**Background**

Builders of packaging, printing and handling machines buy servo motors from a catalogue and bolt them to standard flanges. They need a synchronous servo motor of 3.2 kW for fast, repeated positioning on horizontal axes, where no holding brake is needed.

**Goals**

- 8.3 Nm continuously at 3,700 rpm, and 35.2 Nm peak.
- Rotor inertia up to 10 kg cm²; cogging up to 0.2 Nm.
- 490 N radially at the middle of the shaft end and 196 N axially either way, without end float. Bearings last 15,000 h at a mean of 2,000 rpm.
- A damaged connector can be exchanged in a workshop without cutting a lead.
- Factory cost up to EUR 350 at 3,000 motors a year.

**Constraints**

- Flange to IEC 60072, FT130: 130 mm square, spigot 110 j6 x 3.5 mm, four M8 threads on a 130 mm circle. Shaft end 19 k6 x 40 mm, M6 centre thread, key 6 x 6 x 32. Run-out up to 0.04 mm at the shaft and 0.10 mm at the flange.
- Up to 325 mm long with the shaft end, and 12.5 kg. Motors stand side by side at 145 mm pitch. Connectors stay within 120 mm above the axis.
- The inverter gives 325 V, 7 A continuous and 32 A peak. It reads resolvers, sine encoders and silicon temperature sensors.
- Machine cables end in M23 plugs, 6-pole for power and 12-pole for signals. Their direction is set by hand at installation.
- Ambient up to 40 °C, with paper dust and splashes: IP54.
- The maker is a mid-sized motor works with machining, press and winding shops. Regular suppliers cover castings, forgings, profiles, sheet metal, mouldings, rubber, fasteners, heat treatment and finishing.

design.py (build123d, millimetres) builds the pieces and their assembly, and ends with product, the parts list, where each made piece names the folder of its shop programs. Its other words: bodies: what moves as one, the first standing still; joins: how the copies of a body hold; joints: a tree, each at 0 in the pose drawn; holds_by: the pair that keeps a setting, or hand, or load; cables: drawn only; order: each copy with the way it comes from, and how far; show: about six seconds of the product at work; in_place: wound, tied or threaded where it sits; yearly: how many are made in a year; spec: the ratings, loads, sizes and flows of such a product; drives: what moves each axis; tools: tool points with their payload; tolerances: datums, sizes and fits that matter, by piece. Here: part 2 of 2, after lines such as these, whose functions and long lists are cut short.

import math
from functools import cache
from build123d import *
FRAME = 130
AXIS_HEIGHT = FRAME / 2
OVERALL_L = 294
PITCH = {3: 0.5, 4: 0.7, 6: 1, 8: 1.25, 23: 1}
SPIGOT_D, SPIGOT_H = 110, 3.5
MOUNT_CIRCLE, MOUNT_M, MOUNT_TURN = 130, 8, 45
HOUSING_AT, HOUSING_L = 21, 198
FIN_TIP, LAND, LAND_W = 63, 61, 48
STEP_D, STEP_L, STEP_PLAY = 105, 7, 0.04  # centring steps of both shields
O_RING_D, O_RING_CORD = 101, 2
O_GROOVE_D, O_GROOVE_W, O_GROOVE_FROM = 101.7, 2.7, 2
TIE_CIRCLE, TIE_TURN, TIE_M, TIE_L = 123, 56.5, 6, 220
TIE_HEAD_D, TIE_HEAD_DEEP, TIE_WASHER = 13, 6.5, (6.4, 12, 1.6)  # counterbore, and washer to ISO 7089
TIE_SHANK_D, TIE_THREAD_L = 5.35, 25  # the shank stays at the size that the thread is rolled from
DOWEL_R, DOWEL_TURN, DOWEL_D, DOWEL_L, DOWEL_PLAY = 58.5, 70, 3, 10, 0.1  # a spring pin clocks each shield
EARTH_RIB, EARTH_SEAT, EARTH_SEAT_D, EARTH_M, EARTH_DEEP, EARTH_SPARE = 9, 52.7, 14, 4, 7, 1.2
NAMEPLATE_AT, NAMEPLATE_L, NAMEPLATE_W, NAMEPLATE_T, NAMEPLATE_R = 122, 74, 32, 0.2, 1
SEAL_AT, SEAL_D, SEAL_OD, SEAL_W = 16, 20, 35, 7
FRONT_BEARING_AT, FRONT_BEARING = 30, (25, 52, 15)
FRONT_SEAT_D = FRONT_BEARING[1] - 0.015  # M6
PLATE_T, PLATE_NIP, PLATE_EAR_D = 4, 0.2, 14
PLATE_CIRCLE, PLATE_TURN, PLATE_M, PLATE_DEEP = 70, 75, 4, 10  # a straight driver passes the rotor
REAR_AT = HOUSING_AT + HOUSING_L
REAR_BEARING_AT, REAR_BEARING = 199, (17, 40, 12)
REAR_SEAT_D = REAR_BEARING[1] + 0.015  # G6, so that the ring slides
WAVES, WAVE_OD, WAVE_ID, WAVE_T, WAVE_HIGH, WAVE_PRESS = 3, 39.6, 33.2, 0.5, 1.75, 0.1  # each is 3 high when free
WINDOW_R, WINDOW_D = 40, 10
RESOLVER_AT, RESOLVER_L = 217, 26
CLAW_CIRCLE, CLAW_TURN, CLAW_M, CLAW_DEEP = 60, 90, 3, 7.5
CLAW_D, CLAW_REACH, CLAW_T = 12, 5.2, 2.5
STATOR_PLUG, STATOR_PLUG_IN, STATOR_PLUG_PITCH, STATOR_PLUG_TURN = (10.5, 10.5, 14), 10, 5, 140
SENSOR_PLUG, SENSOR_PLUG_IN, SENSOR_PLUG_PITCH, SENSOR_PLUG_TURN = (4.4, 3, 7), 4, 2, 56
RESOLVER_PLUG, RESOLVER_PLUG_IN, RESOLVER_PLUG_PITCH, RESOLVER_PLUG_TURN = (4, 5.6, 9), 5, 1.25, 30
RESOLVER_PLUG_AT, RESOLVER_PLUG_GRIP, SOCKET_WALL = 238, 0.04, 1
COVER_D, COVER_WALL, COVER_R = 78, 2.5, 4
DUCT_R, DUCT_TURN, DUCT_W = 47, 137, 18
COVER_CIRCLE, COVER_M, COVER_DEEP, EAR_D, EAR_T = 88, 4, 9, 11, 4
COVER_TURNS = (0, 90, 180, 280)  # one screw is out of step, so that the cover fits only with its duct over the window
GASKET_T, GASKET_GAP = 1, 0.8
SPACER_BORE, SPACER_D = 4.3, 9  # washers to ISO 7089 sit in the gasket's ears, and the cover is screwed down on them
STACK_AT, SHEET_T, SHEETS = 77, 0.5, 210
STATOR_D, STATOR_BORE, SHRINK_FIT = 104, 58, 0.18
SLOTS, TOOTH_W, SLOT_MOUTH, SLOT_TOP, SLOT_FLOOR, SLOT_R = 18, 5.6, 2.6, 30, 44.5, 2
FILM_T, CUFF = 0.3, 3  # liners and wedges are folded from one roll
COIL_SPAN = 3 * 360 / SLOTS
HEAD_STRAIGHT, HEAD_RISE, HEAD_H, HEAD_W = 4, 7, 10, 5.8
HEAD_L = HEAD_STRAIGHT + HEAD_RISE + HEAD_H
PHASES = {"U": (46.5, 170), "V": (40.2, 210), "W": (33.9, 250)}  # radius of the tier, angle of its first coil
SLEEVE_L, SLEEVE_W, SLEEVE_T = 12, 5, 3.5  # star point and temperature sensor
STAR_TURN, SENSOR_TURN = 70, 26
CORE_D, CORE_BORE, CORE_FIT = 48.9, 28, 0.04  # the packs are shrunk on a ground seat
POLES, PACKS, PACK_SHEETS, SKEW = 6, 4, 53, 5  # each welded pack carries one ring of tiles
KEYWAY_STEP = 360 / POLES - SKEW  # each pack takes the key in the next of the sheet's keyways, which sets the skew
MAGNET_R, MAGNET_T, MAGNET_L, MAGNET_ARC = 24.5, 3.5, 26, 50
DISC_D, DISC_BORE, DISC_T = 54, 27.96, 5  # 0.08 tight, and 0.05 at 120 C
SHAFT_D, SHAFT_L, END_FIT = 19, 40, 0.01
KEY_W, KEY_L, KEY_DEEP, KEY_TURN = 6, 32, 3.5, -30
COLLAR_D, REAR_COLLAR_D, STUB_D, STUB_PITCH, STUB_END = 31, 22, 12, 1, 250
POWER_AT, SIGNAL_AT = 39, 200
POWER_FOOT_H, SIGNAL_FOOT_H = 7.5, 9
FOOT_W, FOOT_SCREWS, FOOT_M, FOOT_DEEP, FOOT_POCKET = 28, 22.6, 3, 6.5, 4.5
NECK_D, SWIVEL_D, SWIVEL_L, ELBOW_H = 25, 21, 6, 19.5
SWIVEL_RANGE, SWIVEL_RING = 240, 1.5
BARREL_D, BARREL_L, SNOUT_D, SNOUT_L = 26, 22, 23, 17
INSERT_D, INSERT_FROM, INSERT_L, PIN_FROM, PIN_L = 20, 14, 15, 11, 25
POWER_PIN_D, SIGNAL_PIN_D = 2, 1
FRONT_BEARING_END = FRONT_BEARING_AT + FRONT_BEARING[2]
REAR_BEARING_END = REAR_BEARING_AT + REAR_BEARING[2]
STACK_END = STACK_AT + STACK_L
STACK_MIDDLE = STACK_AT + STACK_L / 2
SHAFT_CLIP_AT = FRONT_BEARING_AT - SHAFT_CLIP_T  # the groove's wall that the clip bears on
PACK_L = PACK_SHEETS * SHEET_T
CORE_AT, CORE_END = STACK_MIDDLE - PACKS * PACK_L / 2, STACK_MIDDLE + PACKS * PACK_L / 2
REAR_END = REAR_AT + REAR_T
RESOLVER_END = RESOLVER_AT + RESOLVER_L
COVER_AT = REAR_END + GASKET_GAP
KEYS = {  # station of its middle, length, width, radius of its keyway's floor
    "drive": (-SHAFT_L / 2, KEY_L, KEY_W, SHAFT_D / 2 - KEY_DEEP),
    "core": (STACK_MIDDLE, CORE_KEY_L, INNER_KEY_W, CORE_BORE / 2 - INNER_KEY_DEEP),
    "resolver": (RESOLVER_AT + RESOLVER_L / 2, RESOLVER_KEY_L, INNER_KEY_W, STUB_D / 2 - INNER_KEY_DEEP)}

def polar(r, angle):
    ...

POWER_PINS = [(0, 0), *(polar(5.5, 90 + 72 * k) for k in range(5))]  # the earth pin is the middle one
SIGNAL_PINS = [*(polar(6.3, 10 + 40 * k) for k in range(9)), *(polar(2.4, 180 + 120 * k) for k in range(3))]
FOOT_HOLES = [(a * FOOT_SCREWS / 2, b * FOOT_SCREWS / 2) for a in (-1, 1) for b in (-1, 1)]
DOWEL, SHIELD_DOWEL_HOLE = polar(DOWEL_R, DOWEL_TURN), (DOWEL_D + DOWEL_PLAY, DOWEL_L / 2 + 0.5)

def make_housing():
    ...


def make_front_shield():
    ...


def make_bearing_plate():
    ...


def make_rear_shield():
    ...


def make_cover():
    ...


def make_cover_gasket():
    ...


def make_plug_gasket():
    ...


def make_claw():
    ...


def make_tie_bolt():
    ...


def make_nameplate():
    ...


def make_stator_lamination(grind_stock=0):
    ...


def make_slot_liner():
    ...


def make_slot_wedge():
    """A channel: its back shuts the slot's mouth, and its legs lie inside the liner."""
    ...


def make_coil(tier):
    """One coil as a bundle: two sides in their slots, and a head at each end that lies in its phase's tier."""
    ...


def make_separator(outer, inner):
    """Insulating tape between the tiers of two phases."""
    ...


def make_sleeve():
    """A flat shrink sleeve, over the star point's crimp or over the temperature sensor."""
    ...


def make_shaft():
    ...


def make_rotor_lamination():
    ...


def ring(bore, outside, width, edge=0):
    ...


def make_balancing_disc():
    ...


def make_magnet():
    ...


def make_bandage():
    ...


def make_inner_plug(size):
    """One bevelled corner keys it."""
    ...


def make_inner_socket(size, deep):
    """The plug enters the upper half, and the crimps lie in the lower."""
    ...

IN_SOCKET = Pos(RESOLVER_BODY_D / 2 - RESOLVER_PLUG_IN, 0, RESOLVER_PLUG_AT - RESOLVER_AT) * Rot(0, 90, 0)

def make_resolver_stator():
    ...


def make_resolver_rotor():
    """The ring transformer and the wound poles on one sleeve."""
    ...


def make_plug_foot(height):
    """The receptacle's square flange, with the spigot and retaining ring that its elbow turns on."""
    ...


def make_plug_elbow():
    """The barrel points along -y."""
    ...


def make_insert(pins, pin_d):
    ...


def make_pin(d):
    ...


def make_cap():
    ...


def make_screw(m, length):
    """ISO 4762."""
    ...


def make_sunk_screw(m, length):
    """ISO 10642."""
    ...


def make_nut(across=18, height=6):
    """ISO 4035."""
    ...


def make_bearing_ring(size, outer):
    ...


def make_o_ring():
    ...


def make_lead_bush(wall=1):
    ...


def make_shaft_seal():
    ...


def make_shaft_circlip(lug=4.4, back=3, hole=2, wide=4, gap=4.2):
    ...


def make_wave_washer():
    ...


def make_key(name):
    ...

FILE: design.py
def make_spring_pin(wall=0.6, slot=0.36):
    """ISO 8752."""
    with BuildPart() as pin:
        Cylinder(DOWEL_D / 2, DOWEL_L)
        chamfer(pin.edges().filter_by(GeomType.CIRCLE), wall / 2)
        Hole(DOWEL_D / 2 - wall)
        with Locations((0, -DOWEL_D / 2)):
            Box(slot, DOWEL_D, DOWEL_L, mode=Mode.SUBTRACT)
    return pin.part


LOCK_WASHER = (4.3, 8, 0.5)  # DIN 6798, its teeth pressed flat
LUG_T, LUG_W, LUG_END, LUG_TUBE_D, LUG_TUBE_L = 1.6, 8, 14, 4.2, 7
LUG_BEND = 15  # the barrel is bent up to follow the housing's bore
LUG_TUBE = Plane((LUG_END - LUG_TUBE_L, 0, LUG_TUBE_D / 2 + 1), x_dir=(0, 1, 0), z_dir=Vector(1, 0, 0).rotate(Axis.Y, -LUG_BEND))


def make_earth_lug():
    with BuildPart() as lug:
        with BuildSketch():
            Circle(LUG_W / 2)
            with Locations((LUG_W / 4, 0)):
                Rectangle(LUG_W / 2 + 0.2, LUG_W)
            Circle(EARTH_M / 2 + 0.15, mode=Mode.SUBTRACT)
        extrude(amount=LUG_T)
        with BuildSketch(Plane.YZ.offset(LUG_W / 2)):
            with Locations((0, LUG_T / 2)):
                RectangleRounded(LUG_W, LUG_T, 0.2 * LUG_T)
        with BuildSketch(LUG_TUBE):
            RectangleRounded(LUG_TUBE_D, LUG_TUBE_D, LUG_TUBE_D / 2 - 0.02)
        loft()
        with BuildSketch(LUG_TUBE):
            Circle(LUG_TUBE_D / 2)
            Circle(1.3, mode=Mode.SUBTRACT)
        extrude(amount=LUG_TUBE_L)
    return lug.part


# ---------------------------------------------------------------- places


def along(station, turn=0, radius=0):
    """On the motor's axis or at a radius from it, with z to the rear. Turn 0 is +y, and 90 is up."""
    return Location(Plane.YZ.offset(station)) * Pos(0, AXIS_HEIGHT) * Rot(0, 0, turn) * Pos(radius, 0)


def on_land(station, height=0, x=0, y=0):
    return Pos(station + x, y, AXIS_HEIGHT + LAND + height)


def in_barrel(plug, out, pin=(0, 0)):
    """On the axis of a receptacle's barrel or of one of its pins, with z out of the mouth."""
    return on_land(*plug) * Pos(pin[0], -out, ELBOW_H + pin[1]) * Rot(90, 0, 0)


POWER, SIGNAL = (POWER_AT, POWER_FOOT_H), (SIGNAL_AT, SIGNAL_FOOT_H)
FRONT_HEAD_AT, REAR_HEAD_END, MIDDLE_TIER = STACK_AT - HEAD_L, STACK_END + HEAD_L, PHASES["V"][0]
O_RING_IN = O_GROOVE_FROM + O_GROOVE_W / 2
EARTH_LUG = along(POWER_AT, 270, EARTH_SEAT) * Rot(0, -90, -90)
STAR_POINT = along(FRONT_HEAD_AT, STAR_TURN, MIDDLE_TIER) * Rot(0, 180, 0)
SENSOR = along(REAR_HEAD_END, SENSOR_TURN, PHASES["U"][0])
STATOR_SOCKET = along(FRONT_HEAD_AT - STATOR_PLUG[1] / 2 - SOCKET_WALL, STATOR_PLUG_TURN, MIDDLE_TIER) * Rot(90, 0, 0)
SENSOR_SOCKET = along(REAR_HEAD_END + SENSOR_PLUG[1] / 2 + SOCKET_WALL, SENSOR_PLUG_TURN, MIDDLE_TIER) * Rot(-90, 0, 0)
RESOLVER_STATOR = along(RESOLVER_AT, RESOLVER_PLUG_TURN)
TIE_SEATS = [along(REAR_END - TIE_HEAD_DEEP, TIE_TURN + 90 * k, TIE_CIRCLE / 2) for k in range(4)]
SLOT_TURNS = [360 / SLOTS * k for k in range(SLOTS)]
TILES = [(CORE_AT + PACK_L * (pack + 0.5) - MAGNET_L / 2, KEY_TURN + SKEW * pack + 360 / POLES * (pole + 0.5) - MAGNET_ARC / 2)
         for pack in range(PACKS) for pole in range(POLES)]
COVER_SCREW_L, PLATE_SCREW_L, SHORT_SCREW_L, SIGNAL_SCREW_L = 12, 12, 8, 10


def in_keyway(name):
    station, _, _, floor = KEYS[name]
    return along(station, KEY_TURN, floor) * Rot(0, 90, 0)


# ---------------------------------------------------------------- leads

POWER_LEAD_D, LINK_D, SIGNAL_LEAD_D = 2.2, 1.6, 1.1
REARWARD, DOWN = (1, 0, 0), (0, 0, -1)


def point(place, way, body="frame"):
    return [body, [round(v, 2) for v in (place.position if isinstance(place, Location) else place)], [round(v, 3) for v in way]]


def round_about(station, turn, radius, sense=1):
    """A point of a lead that runs round the axis."""
    return point(along(station, turn, radius), (0, *polar(sense, turn + 90)))


def from_pin(plug, pin):
    """From a pin's crimp round the elbow and down to the land."""
    tail, y, elbow = in_barrel(plug, PIN_FROM, pin).position, 0.85 * pin[1], "power elbow" if plug == POWER else "signal elbow"
    return [point(tail, (0, 1, 0), elbow), point((tail.X, y, tail.Z - PIN_FROM - y), DOWN, elbow), point((tail.X, y, AXIS_HEIGHT + LAND - 1), DOWN)]


def at_pole(socket, pole, out, sense=-1):
    """A point of a lead in line with a pole of an inner plug; sense -1 runs into the socket's mouth."""
    place = socket * Pos(*pole, out)
    return point(place, place.z_axis.direction * sense)


def stator_pole(outward, rearward):
    return outward * STATOR_PLUG_PITCH / 2, rearward * STATOR_PLUG_PITCH / 2


def power_lead(pin, pole):
    """From the power receptacle to the stator's plug."""
    way = from_pin(POWER, POWER_PINS[pin])
    x, y, _ = way[-1][1]
    return [*way, point((x, y, AXIS_HEIGHT + STEP_D / 2 + 3), DOWN), at_pole(STATOR_SOCKET, pole, STATOR_PLUG[2])]


def phase_tail(phase, pole, station, turn, run=22):
    """From the stator's socket over the face of the head, behind the bearing plate, into the phase's first coil."""
    tier = PHASES[phase][0]
    return [at_pole(STATOR_SOCKET, pole, -STATOR_PLUG_IN), round_about(station, turn - run * MIDDLE_TIER / tier, tier),
            point(along(FRONT_HEAD_AT, turn, tier), (0.6, *polar(0.8, turn + 90)))]


def earth_tail(pole, radius=46):
    """From the stator's socket round the bore to the earth lug."""
    crimp = EARTH_LUG * Location(LUG_TUBE.offset(LUG_TUBE_L))
    start = at_pole(STATOR_SOCKET, pole, -STATOR_PLUG_IN)
    return [start, round_about(start[1][0], 180, radius), round_about(POWER_AT + 2, 220, radius), point(crimp, -crimp.z_axis.direction)]


def coil_link(phase, k):
    """From one coil of a phase to the next, through the gap in their tier."""
    tier, first = PHASES[phase]
    start = COIL_SPAN / 2 + math.degrees(HEAD_W / tier)
    return [round_about(FRONT_HEAD_AT + HEAD_H / 2, first + 120 * k + turn, tier) for turn in (start, 60, 120 - start)]


def star_lead(phase, sense, offset):
    """From the last coil of a phase, over the face of the head, into the star point."""
    crimp = STAR_POINT * Pos(offset, -sense * SLEEVE_L / 2, SLEEVE_T / 2)
    return [round_about(FRONT_HEAD_AT - LINK_D / 2, STAR_TURN - sense * 32, PHASES[phase][0], sense), point(crimp, crimp.y_axis.direction * sense)]


def sensor_lead(pin, side):
    """From the signal receptacle to the sensor's plug."""
    way = from_pin(SIGNAL, SIGNAL_PINS[pin - 1])
    x, y, _ = way[-1][1]
    return [*way, point((x + 3, y, AXIS_HEIGHT + STATOR_D / 2 - 1), (0.5, 0, -0.866)), at_pole(SENSOR_SOCKET, (side * SENSOR_PLUG_PITCH / 2, 0), SENSOR_PLUG[2])]


def sensor_tail(side):
    end = SENSOR * Pos(side * SENSOR_PLUG_PITCH / 2, SLEEVE_L / 2, SLEEVE_T / 2)
    return [at_pole(SENSOR_SOCKET, (side * SENSOR_PLUG_PITCH / 2, 0), -SENSOR_PLUG_IN), point(end, -end.y_axis.direction)]


def resolver_lead(pin, k, bend=5):
    """Round the rear head and through the shield's window. The last 60 mm lie round the resolver: they are the slack for fitting the shield and for trimming."""
    way, out, aside = from_pin(SIGNAL, SIGNAL_PINS[pin - 1]), RESOLVER_PLUG_PITCH * (k % 2 - 0.5), RESOLVER_PLUG_PITCH * (k // 2 - 1)
    x, y, _ = way[-1][1]
    tier, entry, wall = PHASES["U"][0] + 1, RESOLVER_PLUG_AT + out, COVER_D / 2 - COVER_WALL - aside
    in_window = [along(station, DUCT_TURN, WINDOW_R + out) * Pos(0, aside) for station in (REAR_AT - STEP_L, entry - bend)]
    in_duct = along(entry, DUCT_TURN, WINDOW_R + out - bend) * Pos(0, aside)
    return [*way, point((x, y, AXIS_HEIGHT + tier + bend + 1), DOWN), round_about(x, 90 + math.degrees((bend + 1 - y) / tier), tier),
            round_about(REAR_HEAD_END + 2.5 - aside, DUCT_TURN - 12, tier - 3 + out), *(point(p, REARWARD) for p in in_window),
            point(in_duct, -in_duct.x_axis.direction),
            *(round_about(entry, turn, wall - gap, -1) for turn, gap in ((DUCT_TURN - 12, 7.5), (100, 6), (70, 4), (RESOLVER_PLUG_TURN + 9 - 2 * aside, 2.5))),
            at_pole(RESOLVER_STATOR * IN_SOCKET, (-out, -aside), RESOLVER_PLUG[2])]


def cable(d, colour, through):
    return {"d": d, "finish": f"{colour} plastic", "through": through}


if __name__ == "__main__":
    stator_lamination, rotor_lamination, liner, wedge = make_stator_lamination(), make_rotor_lamination(), make_slot_liner(), make_slot_wedge()
    coil_u, coil_v, coil_w = (make_coil(tier) for tier, _ in PHASES.values())
    magnet, disc, o_ring, claw, sleeve = make_magnet(), make_balancing_disc(), make_o_ring(), make_claw(), make_sleeve()
    elbow, cap, plug_gasket, power_pin, signal_pin = make_plug_elbow(), make_cap(), make_plug_gasket(), make_pin(POWER_PIN_D), make_pin(SIGNAL_PIN_D)
    tie_bolt, cover_screw, small_screw = make_tie_bolt(), make_screw(COVER_M, COVER_SCREW_L), make_screw(FOOT_M, SHORT_SCREW_L)
    dowel, spacer, tie_washer = make_spring_pin(), ring(SPACER_BORE, SPACER_D, GASKET_GAP), ring(*TIE_WASHER)
    plate_screw, signal_screw, wave_washer = make_sunk_screw(PLATE_M, PLATE_SCREW_L), make_screw(FOOT_M, SIGNAL_SCREW_L), make_wave_washer()
    outer_separator, inner_separator = make_separator("U", "V"), make_separator("V", "W")
    assembly = Compound(children=[
        along(HOUSING_AT) * make_housing(),  # Housing-1
        along(0) * make_front_shield(),  # Front shield-1
        along(REAR_AT) * make_rear_shield(),  # Rear shield-1
        along(COVER_AT) * make_cover(),  # Resolver cover-1
        along(REAR_END + (GASKET_GAP - GASKET_T) / 2) * make_cover_gasket(),  # Cover gasket-1
        *[along(REAR_END, turn, COVER_CIRCLE / 2) * spacer for turn in COVER_TURNS],  # Cover spacer
        *[along(COVER_AT + EAR_T, turn, COVER_CIRCLE / 2) * cover_screw for turn in COVER_TURNS],  # Cover screw
        *[seat * tie_washer for seat in TIE_SEATS],  # Tie washer
        *[seat * Pos(0, 0, TIE_WASHER[2]) * tie_bolt for seat in TIE_SEATS],  # Tie bolt
        *[along(station, DOWEL_TURN, DOWEL_R) * dowel for station in (HOUSING_AT, REAR_AT)],  # Shield pin
        *[along(station) * o_ring for station in (HOUSING_AT + O_RING_IN, REAR_AT - O_RING_IN)],  # O-ring
        on_land(NAMEPLATE_AT) * make_nameplate(),  # Nameplate-1
        *[along(STACK_AT + SHEET_T * k) * stator_lamination for k in range(SHEETS)],  # Stator lamination
        *[along(STACK_AT - CUFF, turn) * liner for turn in SLOT_TURNS],  # Slot liner
        *[along(STACK_AT - CUFF, turn) * wedge for turn in SLOT_TURNS],  # Slot wedge
        *[along(STACK_MIDDLE, PHASES["U"][1] + 120 * k) * coil_u for k in range(3)],  # Coil U
        *[along(STACK_MIDDLE, PHASES["V"][1] + 120 * k) * coil_v for k in range(3)],  # Coil V
        *[along(STACK_MIDDLE, PHASES["W"][1] + 120 * k) * coil_w for k in range(3)],  # Coil W
        *[along(station) * outer_separator for station in (FRONT_HEAD_AT, REAR_HEAD_END - HEAD_H)],  # Outer phase separator
        *[along(station) * inner_separator for station in (FRONT_HEAD_AT, REAR_HEAD_END - HEAD_H)],  # Inner phase separator
        STAR_POINT * sleeve,  # Star point-1
        SENSOR * sleeve,  # Temperature sensor-1
        STATOR_SOCKET * make_inner_socket(STATOR_PLUG, STATOR_PLUG_IN),  # Stator socket-1
        STATOR_SOCKET * make_inner_plug(STATOR_PLUG),  # Stator plug-1
        SENSOR_SOCKET * make_inner_socket(SENSOR_PLUG, SENSOR_PLUG_IN),  # Sensor socket-1
        SENSOR_SOCKET * make_inner_plug(SENSOR_PLUG),  # Sensor plug-1
        EARTH_LUG * make_earth_lug(),  # Earth lug-1
        EARTH_LUG * Pos(0, 0, LUG_T) * ring(*LOCK_WASHER),  # Earth washer-1
        EARTH_LUG * Pos(0, 0, LUG_T + LOCK_WASHER[2]) * make_screw(EARTH_M, SHORT_SCREW_L),  # Earth screw-1
        along(0, KEY_TURN) * make_shaft(),  # Shaft-1
        in_keyway("drive") * make_key("drive"),  # Key-1
        in_keyway("core") * make_key("core"),  # Core key-1
        in_keyway("resolver") * make_key("resolver"),  # Resolver key-1
        *[along(CORE_AT + SHEET_T * k, KEY_TURN - KEYWAY_STEP * (k // PACK_SHEETS)) * rotor_lamination for k in range(PACKS * PACK_SHEETS)],  # Rotor lamination
        *[along(station) * disc for station in (CORE_AT - DISC_T, CORE_END)],  # Balancing disc
        *[along(station, turn) * magnet for station, turn in TILES],  # Magnet
        along(CORE_AT) * make_bandage(),  # Bandage-1
        along(SEAL_AT) * make_shaft_seal(),  # Shaft seal-1
        along(FRONT_BEARING_AT) * make_bearing_ring(FRONT_BEARING, True),  # Front bearing outer ring-1
        along(FRONT_BEARING_AT) * make_bearing_ring(FRONT_BEARING, False),  # Front bearing inner ring-1
        along(FRONT_BEARING_END, PLATE_TURN) * make_bearing_plate(),  # Bearing plate-1
        *[along(FRONT_BEARING_END + PLATE_T, PLATE_TURN + 120 * k, PLATE_CIRCLE / 2) * plate_screw for k in range(3)],  # Plate screw
        along(SHAFT_CLIP_AT) * make_shaft_circlip(),  # Shaft circlip-1
        along(REAR_BEARING_AT) * make_bearing_ring(REAR_BEARING, True),  # Rear bearing outer ring-1
        along(REAR_BEARING_AT) * make_bearing_ring(REAR_BEARING, False),  # Rear bearing inner ring-1
        *[along(REAR_BEARING_END - WAVE_PRESS + WAVE_T * k) * wave_washer for k in range(WAVES)],  # Wave washer
        along(REAR_END, DUCT_TURN, WINDOW_R) * make_lead_bush(),  # Lead bush-1
        RESOLVER_STATOR * make_resolver_stator(),  # Resolver stator-1
        RESOLVER_STATOR * IN_SOCKET * make_inner_plug(RESOLVER_PLUG),  # Resolver plug-1
        along(RESOLVER_AT, KEY_TURN) * make_resolver_rotor(),  # Resolver rotor-1
        along(RESOLVER_END) * make_nut(),  # Resolver nut-1
        *[along(REAR_END, CLAW_TURN + 120 * k, CLAW_CIRCLE / 2) * claw for k in range(3)],  # Resolver claw
        *[along(REAR_END + CLAW_T, CLAW_TURN + 120 * k, CLAW_CIRCLE / 2) * small_screw for k in range(3)],  # Claw screw
        *[on_land(station, (GASKET_GAP - GASKET_T) / 2) * plug_gasket for station in (POWER_AT, SIGNAL_AT)],  # Plug gasket
        on_land(POWER_AT) * make_plug_foot(POWER_FOOT_H),  # Power plug foot-1
        on_land(SIGNAL_AT) * make_plug_foot(SIGNAL_FOOT_H),  # Signal plug foot-1
        *[on_land(POWER_AT, POWER_FOOT_H - FOOT_POCKET, x, y) * small_screw for x, y in FOOT_HOLES],  # Plug screw
        *[on_land(SIGNAL_AT, SIGNAL_FOOT_H - FOOT_POCKET, x, y) * signal_screw for x, y in FOOT_HOLES],  # Signal plug screw
        on_land(*POWER) * elbow,  # Power plug elbow-1
        on_land(*SIGNAL) * elbow,  # Signal plug elbow-1
        in_barrel(POWER, INSERT_FROM) * make_insert(POWER_PINS, POWER_PIN_D),  # Power plug insert-1
        in_barrel(SIGNAL, INSERT_FROM) * make_insert(SIGNAL_PINS, SIGNAL_PIN_D),  # Signal plug insert-1
        *[in_barrel(POWER, PIN_FROM, pin) * power_pin for pin in POWER_PINS],  # Power pin
        *[in_barrel(SIGNAL, PIN_FROM, pin) * signal_pin for pin in SIGNAL_PINS],  # Signal pin
        *[in_barrel(plug, BARREL_L) * cap for plug in (POWER, SIGNAL)],  # Dust cap
    ])


def copies(name, count):
    return [f"{name}-{k + 1}" for k in range(count)]


def put(names, way, travel, **more):
    return {"put": [names] if isinstance(names, str) else names, "from": way, "travel": travel, **more}


def stacked(sheets):
    return [{"put": sheets[:1]}, *[put(sheet, FROM_REAR, 2 * SHEET_T) for sheet in sheets[1:]]]


def plugged(plug, socket, deep, way):
    """In through the housing's open end, then into its socket."""
    return {"put": [plug], "path": [list(socket.z_axis.direction * deep), [40 * v for v in way]]}


def made(folder, material, finish, **more):
    return {"folder": folder, "material": material, "finish": finish, **more}


def bought(name, material, finish, grams, **more):
    return {"bought": name, "material": material, "finish": finish, "grams": grams, **more}


def thread(male, d, start, end):
    return {"male": male, "d": d, "pitch": PITCH[d], "from": start, "to": end}


def fit(d, z, size, **more):
    """A round face of a piece, with its class or its band on the size as drawn."""
    return {"at": [0, -d / 2, z], "size": size, **more}


def shield_datums(face, way):
    """The face that meets the housing, the centring step, and the pin's hole."""
    return [[0, -DOWEL_R, face], [0, (STEP_PLAY - STEP_D) / 2, face + way * O_GROOVE_FROM / 2], [*DOWEL, face - way * DOWEL_L / 4]]


FROM_REAR, FROM_FRONT, FROM_ABOVE, FROM_SIDE = [1, 0, 0], [-1, 0, 0], [0, 0, 1], [0, -1, 0]
STATOR_SHEETS, ROTOR_SHEETS = copies("Stator lamination", SHEETS), copies("Rotor lamination", PACKS * PACK_SHEETS)
ROTOR_PACKS = [ROTOR_SHEETS[k * PACK_SHEETS:(k + 1) * PACK_SHEETS] for k in range(PACKS)]
KEY_COPIES, FROM_KEY_SIDE = ["Key-1", "Core key-1", "Resolver key-1"], [0, *polar(1, KEY_TURN)]
LINERS, WEDGES, MAGNETS = copies("Slot liner", SLOTS), copies("Slot wedge", SLOTS), copies("Magnet", POLES * PACKS)
COIL_SIDES = [(f"Coil {phase}-{k + 1}", round((first + 120 * k + side * COIL_SPAN / 2) * SLOTS / 360) % SLOTS)
              for phase, (_, first) in PHASES.items() for k in range(3) for side in (-1, 1)]
PLUG_PINS = {"Power": copies("Power pin", len(POWER_PINS)), "Signal": copies("Signal pin", len(SIGNAL_PINS))}
POWER_PLUG = "M23 angled power receptacle, 6 pins, 630 V 28 A"
SIGNAL_PLUG = "M23 angled signal receptacle, 12 pins, 160 V 7 A"
STATOR_CONNECTOR = "keyed crimp connector, 2 x 2 poles at 5 mm, 630 V 32 A, 155 C"
SENSOR_CONNECTOR = "keyed crimp connector, 2 poles at 2 mm, 250 V 2 A, 155 C"
POWER_POLES = {  # pin of the receptacle, pole of the stator's plug, colour
    "U": (4, stator_pole(1, 1), "black"), "V": (1, stator_pole(-1, -1), "brown"), "W": (5, stator_pole(-1, 1), "grey"), "earth": (0, stator_pole(1, -1), "green")}
RESOLVER = "brushless resolver size 21 with keyway, 1 pole pair, 10 V 4 kHz, ratio 0.3"
WIRE = "enamelled copper winding wire 3 x 0.63 mm, class H, 37 turns"
SNOUT_THREAD = [thread(True, SNOUT_D, [0, -BARREL_L, ELBOW_H], [0, -BARREL_L - SNOUT_L, ELBOW_H])]
TIE_THREADS = [thread(False, TIE_M, [*hole, 0], [*hole, HOUSING_AT]) for hole in (polar(TIE_CIRCLE / 2, TIE_TURN + 90 * k) for k in range(4))]

product = {
    "name": "Synchronous servo motor, 130 mm frame, 3.2 kW",
    "yearly": 3000,
    "pieces": {
        "Housing": made("housing", "aluminium 6063-T6", "black paint"),
        "Front shield": made("front_shield", "aluminium A356", "aluminium", threads=TIE_THREADS),
        "Rear shield": made("rear_shield", "aluminium A356", "black paint"),
        "Resolver cover": made("resolver_cover", "aluminium A380", "black paint"),
        "Cover gasket": made("cover_gasket", "rubber FKM", "black rubber"),
        "Plug gasket": made("plug_gasket", "rubber FKM", "black rubber"),
        "Nameplate": made("nameplate", "PET", "white plastic"),
        "Stator lamination": made("stator_lamination", "electrical steel M400-50A", "steel"),
        "Slot liner": made("slot_liner", "aramid paper", "#efe6cf plastic", flexible=True),
        "Slot wedge": made("slot_wedge", "aramid paper", "#efe6cf plastic", flexible=True),
        "Shaft": made("shaft", "steel C45", "bright steel"),
        "Rotor lamination": made("rotor_lamination", "electrical steel M400-50A", "steel"),
        "Balancing disc": made("balancing_disc", "aluminium 6061-T6", "aluminium"),
        "Resolver claw": made("resolver_claw", "structural steel S355", "zinc steel"),
        "Bearing plate": made("bearing_plate", "structural steel S355", "zinc steel"),
        # Class 10.9, tightened to 5 kN. The hot housing raises that to 10 kN: 500 MPa in the thread, and 130 MPa under the washer.
        # All screws but the earth screw are set with thread locker.
        "Tie bolt": made("tie_bolt", "bolt steel 23MnB4", "blackened steel", threads=[thread(True, TIE_M, [0, 0, -TIE_L], [0, 0, TIE_THREAD_L - TIE_L])]),
        **{f"Coil {phase}": bought(WIRE, "copper", "copper", 110) for phase in PHASES},
        **{f"{tier} phase separator": bought("aramid insulating tape 0.25 x 10, two layers", "aramid paper", "#efe6cf plastic", 1) for tier in ("Outer", "Inner")},
        "Shield pin": bought("slotted spring pin ISO 8752 3 x 10, heavy duty, 6.32 kN", "spring steel", "oiled spring steel", 0.33, flexible=True),
        "Stator socket": bought(STATOR_CONNECTOR, "PA46 V0", "white plastic", 5),
        "Stator plug": bought(STATOR_CONNECTOR, "PA46 V0", "white plastic", 4),
        "Sensor socket": bought(SENSOR_CONNECTOR, "PA46 V0", "white plastic", 0.3),
        "Sensor plug": bought(SENSOR_CONNECTOR, "PA46 V0", "white plastic", 0.2),
        "Star point": bought("crimp splice 6 mm2 in a shrink sleeve", "copper", "black plastic", 2),
        "Temperature sensor": bought("KTY 83-110 temperature sensor in a sleeve, 1 kOhm at 25 C, 175 C", "glass fibre", "white plastic", 1),
        "Earth lug": bought(f"angled ring terminal 2.5 mm2, M4, {LUG_BEND} degrees", "copper, tinned", "tin", 1.2),
        "Earth washer": bought("serrated lock washer DIN 6798 A 4.3", "spring steel", "zinc steel", 0.15),
        "Magnet": bought("NdFeB arc magnet N38UH, R28 x R24.5 x 26, 50 degrees, unmagnetised", "neodymium", "nickel", 15.6),
        "Bandage": bought("glass banding tape with epoxy, 0.1 x 20, three layers", "glass fibre", "#c9c79a plastic", 10),
        "Key": bought("parallel key DIN6885 A 6 x 6 x 32, steel C45", "steel C45", "bright steel", 8.7),
        "Core key": bought("parallel key DIN6885 A 4 x 4 x 100, steel C45", "steel C45", "bright steel", 12.4),
        "Resolver key": bought("parallel key DIN6885 A 4 x 4 x 10, steel C45", "steel C45", "bright steel", 1.1),
        "Shaft seal": bought("rotary shaft seal 20 x 35 x 7, type A, FKM", "rubber FKM", "#8c2e18 plastic", 10),
        # Both bearings are sealed on both sides, with C3 clearance and high-temperature grease.
        "Front bearing outer ring": {"bought": "BEARING 6205", "grams": 92},
        "Front bearing inner ring": {"bought": "BEARING 6205", "grams": 37},
        "Rear bearing outer ring": {"bought": "BEARING 6203", "grams": 46},
        "Rear bearing inner ring": {"bought": "BEARING 6203", "grams": 19},
        "Shaft circlip": bought("shaft circlip DIN 471 25 x 1.2, groove 23.9 x 1.3", "spring steel", "blackened spring steel", 1.8, flexible=True),
        "Wave washer": bought("wave spring washer for bearing 6203, 39.6 x 33.2 x 0.5, 3 high, 85 N at 1.75", "spring steel", "bright steel", 1.4, flexible=True),
        "O-ring": {"bought": f"ORING {O_RING_D}x{O_RING_CORD}", "material": "rubber FKM"},
        "Lead bush": bought("open insulating cable bush for a 10 mm hole, 8 mm bore, 150 C", "PA46 V0", "black plastic", 0.3),
        "Resolver stator": bought(RESOLVER, "steel", "steel", 170),
        "Resolver rotor": bought(RESOLVER, "steel", "copper", 75),
        "Resolver plug": bought("keyed crimp plug, 2 x 3 poles at 1.25 mm, 2 A, 150 C", "PA46 V0", "white plastic", 0.3),
        "Resolver nut": {"bought": f"ISO4035 M{STUB_D}x{STUB_PITCH}"},
        "Cover screw": {"bought": f"ISO4762 M{COVER_M}x{COVER_SCREW_L}", "finish": "blackened steel"},
        "Plate screw": {"bought": f"ISO10642 M{PLATE_M}x{PLATE_SCREW_L}"},
        "Tie washer": {"bought": f"ISO7089 M{TIE_M}"},
        "Cover spacer": {"bought": f"ISO7089 M{COVER_M}"},
        "Earth screw": {"bought": f"ISO4762 M{EARTH_M}x{SHORT_SCREW_L}"},
        "Claw screw": {"bought": f"ISO4762 M{CLAW_M}x{SHORT_SCREW_L}"},
        "Plug screw": {"bought": f"ISO4762 M{FOOT_M}x{SHORT_SCREW_L}", "finish": "blackened steel"},
        "Signal plug screw": {"bought": f"ISO4762 M{FOOT_M}x{SIGNAL_SCREW_L}", "finish": "blackened steel"},
        "Power plug foot": bought(POWER_PLUG, "zinc", "black paint", 20),
        "Power plug elbow": bought(POWER_PLUG, "zinc", "black paint", 72, threads=SNOUT_THREAD),
        "Power plug insert": bought(POWER_PLUG, "PBT-GF30 V0", "#8e2430 plastic", 6),
        "Power pin": bought(POWER_PLUG, "brass", "gold", 0.7),
        "Signal plug foot": bought(SIGNAL_PLUG, "zinc", "black paint", 24),
        "Signal plug elbow": bought(SIGNAL_PLUG, "zinc", "black paint", 72, threads=SNOUT_THREAD),
        "Signal plug insert": bought(SIGNAL_PLUG, "PBT-GF30 V0", "#ddd6a8 plastic", 6),
        "Signal pin": bought(SIGNAL_PLUG, "brass", "gold", 0.2),

        "Dust cap": bought("M23 x 1 screw-on dust cap", "PA6", "black plastic", 4.5, threads=[thread(False, SNOUT_D, [0, 0, 0], [0, 0, SNOUT_L])]),
    },
    "bodies": {
        "frame": ["Housing-1"],
        "rotor": ["Shaft-1", *KEY_COPIES, *ROTOR_SHEETS, *copies("Balancing disc", 2), *MAGNETS, "Bandage-1", "Front bearing inner ring-1",
                  "Rear bearing inner ring-1", "Shaft circlip-1", "Resolver rotor-1", "Resolver nut-1"],
        **{f"{plug.lower()} elbow": [f"{plug} plug elbow-1", f"{plug} plug insert-1", *pins, f"Dust cap-{k}"] for k, (plug, pins) in enumerate(PLUG_PINS.items(), 1)},
    },
    "joins": [
        *[[a, b, "weld"] for a, b in zip(STATOR_SHEETS, STATOR_SHEETS[1:])],  # laser seams in the grooves
        *[[sheet, "Housing-1", "press"] for sheet in STATOR_SHEETS],  # the housing is shrunk on at 200 C
        *[[pin, "Housing-1", "press"] for pin in copies("Shield pin", 2)],
        # Impregnating resin bonds the winding, its insulation and every sheet; star point, sensor and sockets are also laced on
        *[[liner, STATOR_SHEETS[SHEETS // 2], "glue"] for liner in LINERS],
        *[[tape, "Coil V-1", "glue"] for tier in ("Outer", "Inner") for tape in copies(f"{tier} phase separator", 2)],
        *[[coil, lining[slot], "glue"] for coil, slot in COIL_SIDES for lining in (LINERS, WEDGES)],
        ["Star point-1", "Coil V-3", "glue"],
        ["Temperature sensor-1", "Coil U-3", "glue"],
        ["Stator socket-1", "Coil U-1", "glue"],
        ["Sensor socket-1", "Coil V-3", "glue"],
        *[[a, b, "weld"] for pack in ROTOR_PACKS for a, b in zip(pack, pack[1:])],  # laser seams along the ribs
        *[[part, "Shaft-1", "press"] for part in (*ROTOR_SHEETS, *copies("Balancing disc", 2), "Front bearing inner ring-1", "Rear bearing inner ring-1", *KEY_COPIES)],
        # Each tile is glued to all the sheets under it
        *[[tile, ROTOR_SHEETS[int((station + MAGNET_L / 2 - CORE_AT) / SHEET_T)], "glue"] for tile, (station, _) in zip(MAGNETS, TILES)],
        *[[tile, "Bandage-1", "glue"] for tile in MAGNETS],
        ["Shaft seal-1", "Front shield-1", "press"],
        ["Front bearing outer ring-1", "Front shield-1", "press"],
        ["Shaft circlip-1", "Shaft-1", "snap"],
        ["Resolver nut-1", "Shaft-1", "glue"],  # thread locker, as the shaft turns both ways
        ["Lead bush-1", "Rear shield-1", "press"],
        ["Nameplate-1", "Housing-1", "glue"],
        # Inserts, contacts and the inner plugs are held by their own latches
        ["Stator plug-1", "Stator socket-1", "press"],
        ["Sensor plug-1", "Sensor socket-1", "press"],
        ["Resolver plug-1", "Resolver stator-1", "press"],
        *[[f"{plug} plug insert-1", f"{plug} plug elbow-1", "press"] for plug in PLUG_PINS],
        *[[pin, f"{plug} plug insert-1", "press"] for plug, pins in PLUG_PINS.items() for pin in pins],
    ],
    "joints": [
        {"name": "shaft", "type": "hinge", "on": "frame", "moves": "rotor", "at": [FRONT_BEARING_AT, 0, AXIS_HEIGHT], "axis": [-1, 0, 0]},
        # Each elbow is set by hand, and stays by the receptacle's own friction.
        *[{"name": f"{plug.lower()} swivel", "type": "hinge", "on": "frame", "moves": f"{plug.lower()} elbow", "at": list(on_land(*place).position), "axis": [0, 0, 1],
           "range": [-SWIVEL_RANGE / 2, SWIVEL_RANGE / 2], "holds_by": [f"{plug} plug foot-1", f"{plug} plug elbow-1"]}
          for plug, place in zip(PLUG_PINS, (POWER, SIGNAL))],
    ],
    "drives": [{"joint": "shaft", "by": [STATOR_SHEETS[SHEETS // 8], "Magnet-1"], "rated": 8.3, "peak": 35.2, "speed": 3700 * 6, "brake": False}],
    # The payload is the radial load of 490 N that a belt or pinion may put on the middle of the shaft end
    "tools": [{"on": "Shaft-1", "at": [-SHAFT_L / 2, 0, AXIS_HEIGHT], "payload_kg": 50}],
    # The inverter in its cabinet is the only source. It holds the fuses and the stop circuit; there is no brake, fan or board in the motor.
    # Motor rail: 3 x 325 V, 7 A rated, 32 A peak. Three power pins feed phases U, V and W through 1.5 mm2 leads and the stator's plug;
    #   two links a phase put its coils in series, and three leads meet in the star point. Two pins are spare.
    # Earth: from the middle pin, through the leading pole of the stator's plug, to a screw of its own in the housing.
    # Resolver rail: 10 V at 4 kHz, 50 mA, on signal pins 1 and 2; cosine on 4 and 5, sine on 6 and 7, through the resolver's plug to the inverter's resolver input.
    # Sensor rail: 1 mA from the inverter's KTY input, on signal pins 11 and 12, through the sensor's plug.
    "cables": [
        *[cable(POWER_LEAD_D, colour, power_lead(pin, pole)) for pin, pole, colour in POWER_POLES.values()],
        *[cable(POWER_LEAD_D, POWER_POLES[phase][2], phase_tail(phase, POWER_POLES[phase][1], FRONT_HEAD_AT - off, turn))
          for phase, off, turn in (("U", 3, 195), ("V", 4, 208), ("W", 2.5, 222))],
        cable(POWER_LEAD_D, "green", earth_tail(POWER_POLES["earth"][1])),
        *[cable(LINK_D, "orange", coil_link(phase, k)) for phase in PHASES for k in range(2)],
        *[cable(LINK_D, "orange", star_lead(*lead)) for lead in (("U", 1, 0), ("V", -1, -1), ("W", -1, 1))],
        *[cable(SIGNAL_LEAD_D, colour, resolver_lead(pin, k)) for k, (pin, colour) in enumerate(zip((1, 2, 7, 4, 6, 5), ("white", "orange", "blue", "red", "yellow", "black")))],
        *[cable(SIGNAL_LEAD_D, colour, way) for pin, side, colour in ((11, -1, "brown"), (12, 1, "white")) for way in (sensor_lead(pin, side), sensor_tail(side))],
    ],
    "order": [
        {"group": "stator", "steps": [
            *stacked(STATOR_SHEETS),
            put(LINERS, FROM_REAR, 120),
            # The coils are wound on a former; one stroke draws them in through the slots' mouths together with their wedges
            put(WEDGES, FROM_REAR, 120),
            *[{"put": copies(name, count), "in_place": "wound"}
              for name, count in (("Coil U", 3), ("Outer phase separator", 2), ("Coil V", 3), ("Inner phase separator", 2), ("Coil W", 3))],
            put(["Star point-1", "Stator socket-1"], FROM_FRONT, 15),
            put(["Temperature sensor-1", "Sensor socket-1"], FROM_REAR, 10)]},
        *[{"group": f"rotor pack {k}", "steps": stacked(pack)} for k, pack in enumerate(ROTOR_PACKS, 1)],
        {"group": "locating bearing", "steps": [
            {"put": ["Front bearing outer ring-1", "Front bearing inner ring-1"]},
            put("Bearing plate-1", FROM_REAR, 10)]},
        {"group": "drive end", "steps": [
            {"put": ["Front shield-1"]},
            put("O-ring-1", FROM_REAR, 35)]},
        {"group": "rotor", "steps": [
            {"put": ["Shaft-1"]},
            put("Balancing disc-1", FROM_REAR, STUB_END - CORE_AT + 10),  # discs and packs go on at 200 C, under a press
            put(KEY_COPIES[1:], FROM_KEY_SIDE, 10),
            *[put(f"@rotor pack {k + 1}", FROM_REAR, STUB_END - CORE_AT - k * PACK_L + 5) for k in range(PACKS)],
            put("Balancing disc-2", FROM_REAR, STUB_END - CORE_END + 5),
            *[put(tile, [0, *polar(1, turn + MAGNET_ARC / 2)], 15) for tile, (_, turn) in zip(MAGNETS, TILES)],
            # Once it is banded, the rotor is balanced, and magnetised in a six-pole fixture that takes its angle from the drive keyway
            {"put": ["Bandage-1"], "in_place": "wound"},
            put(["Rear bearing inner ring-1", "Rear bearing outer ring-1"], FROM_REAR, 60),
            put("@locating bearing", FROM_FRONT, 95),
            put("Shaft circlip-1", FROM_FRONT, 75),
            put("@drive end", FROM_FRONT, 95),  # at 120 C the shield drops over the bearing
            put(copies("Plate screw", 3), FROM_REAR, 155),
            put("Shaft seal-1", FROM_FRONT, 70)]},
        {"group": "rear end", "steps": [
            {"put": ["Rear shield-1"]},
            put("Lead bush-1", FROM_REAR, 10),
            *[put(washer, FROM_FRONT, 25) for washer in copies("Wave washer", WAVES)[::-1]],
            put("O-ring-2", FROM_FRONT, 30)]},
        # Each receptacle is wired on the bench: the pins are crimped to their leads and latched in the insert from behind.
        # The inner plugs on the leads' other ends go through the elbow ahead of the insert.
        *[{"group": f"{plug.lower()} insert", "steps": [
            {"put": [f"{plug} plug insert-1"]},
            put(pins, [0, 1, 0], PIN_L)]} for plug, pins in PLUG_PINS.items()],
        *[{"group": f"{plug.lower()} plug", "steps": [
            {"put": [f"{plug} plug foot-1", f"{plug} plug elbow-1"]},
            put(f"@{plug.lower()} insert", FROM_SIDE, 35)]} for plug in PLUG_PINS],
        {"put": ["Housing-1"]},
        put("@stator", FROM_REAR, 180),
        put("Shield pin-1", FROM_FRONT, 10),
        put("Shield pin-2", FROM_REAR, 10),
        # All wiring in the housing is done while both its ends are open
        {"put": ["Earth lug-1"], "path": [[0, 0, 10], [-30, 0, 0]]},
        put("Earth washer-1", FROM_ABOVE, FRAME),
        put("Earth screw-1", FROM_ABOVE, FRAME),
        put(copies("Plug gasket", 2), FROM_ABOVE, 15),
        put("@power plug", FROM_ABOVE, 15),
        put("@signal plug", FROM_ABOVE, 15),
        # The elbow is swivelled aside, so that screw and key come straight down
        *[{"put": [screw], "path": [[0, 0, length + 1], [x, y, 0], [x, 0, 0]]}
          for name, length in (("Plug screw", SHORT_SCREW_L), ("Signal plug screw", SIGNAL_SCREW_L)) for screw, (x, y) in zip(copies(name, 4), FOOT_HOLES)],
        plugged("Stator plug-1", STATOR_SOCKET, STATOR_PLUG_IN, FROM_FRONT),
        plugged("Sensor plug-1", SENSOR_SOCKET, SENSOR_PLUG_IN, FROM_REAR),
        put("@rotor", FROM_FRONT, 240),  # between centres, so that the magnets can't pull it on to the bore
        put("@rear end", FROM_REAR, 60),  # the resolver's plug is passed through the lead bush first
        put(copies("Tie washer", 4), FROM_REAR, 15),
        put(copies("Tie bolt", 4), FROM_REAR, 240),
        put(["Resolver stator-1", "Resolver rotor-1"], FROM_REAR, 40),
        put("Resolver nut-1", FROM_REAR, 15),
        put("Resolver plug-1", [0, *polar(1, RESOLVER_PLUG_TURN)], 10),
        put(copies("Resolver claw", 3), FROM_REAR, 25),
        # The keys bring the resolver within 3 degrees of zero. With the winding fed and the resolver read at the receptacles, it is trimmed, and then clamped.
        put(copies("Claw screw", 3), FROM_REAR, 30),
        put("Cover gasket-1", FROM_REAR, 30),
        put(copies("Cover spacer", 4), FROM_REAR, 30),
        put("Resolver cover-1", FROM_REAR, 30),
        put(copies("Cover screw", 4), FROM_REAR, 35),
        put("Nameplate-1", FROM_ABOVE, 15),
        put("Key-1", FROM_KEY_SIDE, 10),
        put(copies("Dust cap", 2), FROM_SIDE, 25),
    ],
    "tolerances": {
        "Shaft": {"features": [fit(SHAFT_D + END_FIT, -SHAFT_L / 2, [-0.008, 0.005], position=0.02),  # 19 k6
                               fit(CORE_BORE + CORE_FIT, STACK_MIDDLE, "js6")]},
        "Front shield": {"datums": shield_datums(HOUSING_AT, 1), "features": [
            fit(SPIGOT_D, -SPIGOT_H / 2, [-0.009, 0.013], position=0.04),  # 110 j6
            fit(FRONT_SEAT_D, FRONT_BEARING_AT + FRONT_BEARING[2] / 2, [-0.009, 0.01])]},  # 52 M6
        "Rear shield": {"datums": shield_datums(0, -1), "features": [fit(REAR_SEAT_D, REAR_BEARING_END - REAR_AT, [-0.006, 0.01])]},  # 40 G6
        "Housing": {"features": [fit(STATOR_D, STACK_MIDDLE - HOUSING_AT, [-0.035, 0])]},  # 104 M7
        "Stator lamination": {"features": [fit(STATOR_D + SHRINK_FIT, SHEET_T / 2, "js7")]},
        "Rotor lamination": {"features": [fit(CORE_BORE, SHEET_T / 2, [-0.032, 0.032])]},
        "Balancing disc": {"features": [fit(DISC_BORE, DISC_T / 2, "JS7")]},
    },
    "show": [
        {"move": {"shaft": 120}, "seconds": 0.8},
        {"move": {"shaft": 210}, "seconds": 0.6},
        {"move": {"shaft": -180}, "seconds": 1.4},
        {"move": {"shaft": 1080}, "seconds": 3.2, "steady": True},
    ],
    "spec": {
        "size": [OVERALL_L, FRAME, None], "grams": 10900, "volts": 325, "watts": 3200, "ip": 54,
        "mates": [["Front shield-1", f"PCD {MOUNT_CIRCLE}"]],
        "loads": [{"joint": "shaft", "newton_metres": 35.2},
                  {"on": "Shaft-1", "newtons": 490, "way": [0, 0, -1], "at": [-SHAFT_L / 2, 0, AXIS_HEIGHT]},
                  {"on": "Shaft-1", "newtons": 196, "way": [1, 0, 0], "at": [-SHAFT_L, 0, AXIS_HEIGHT]}],
    },
}
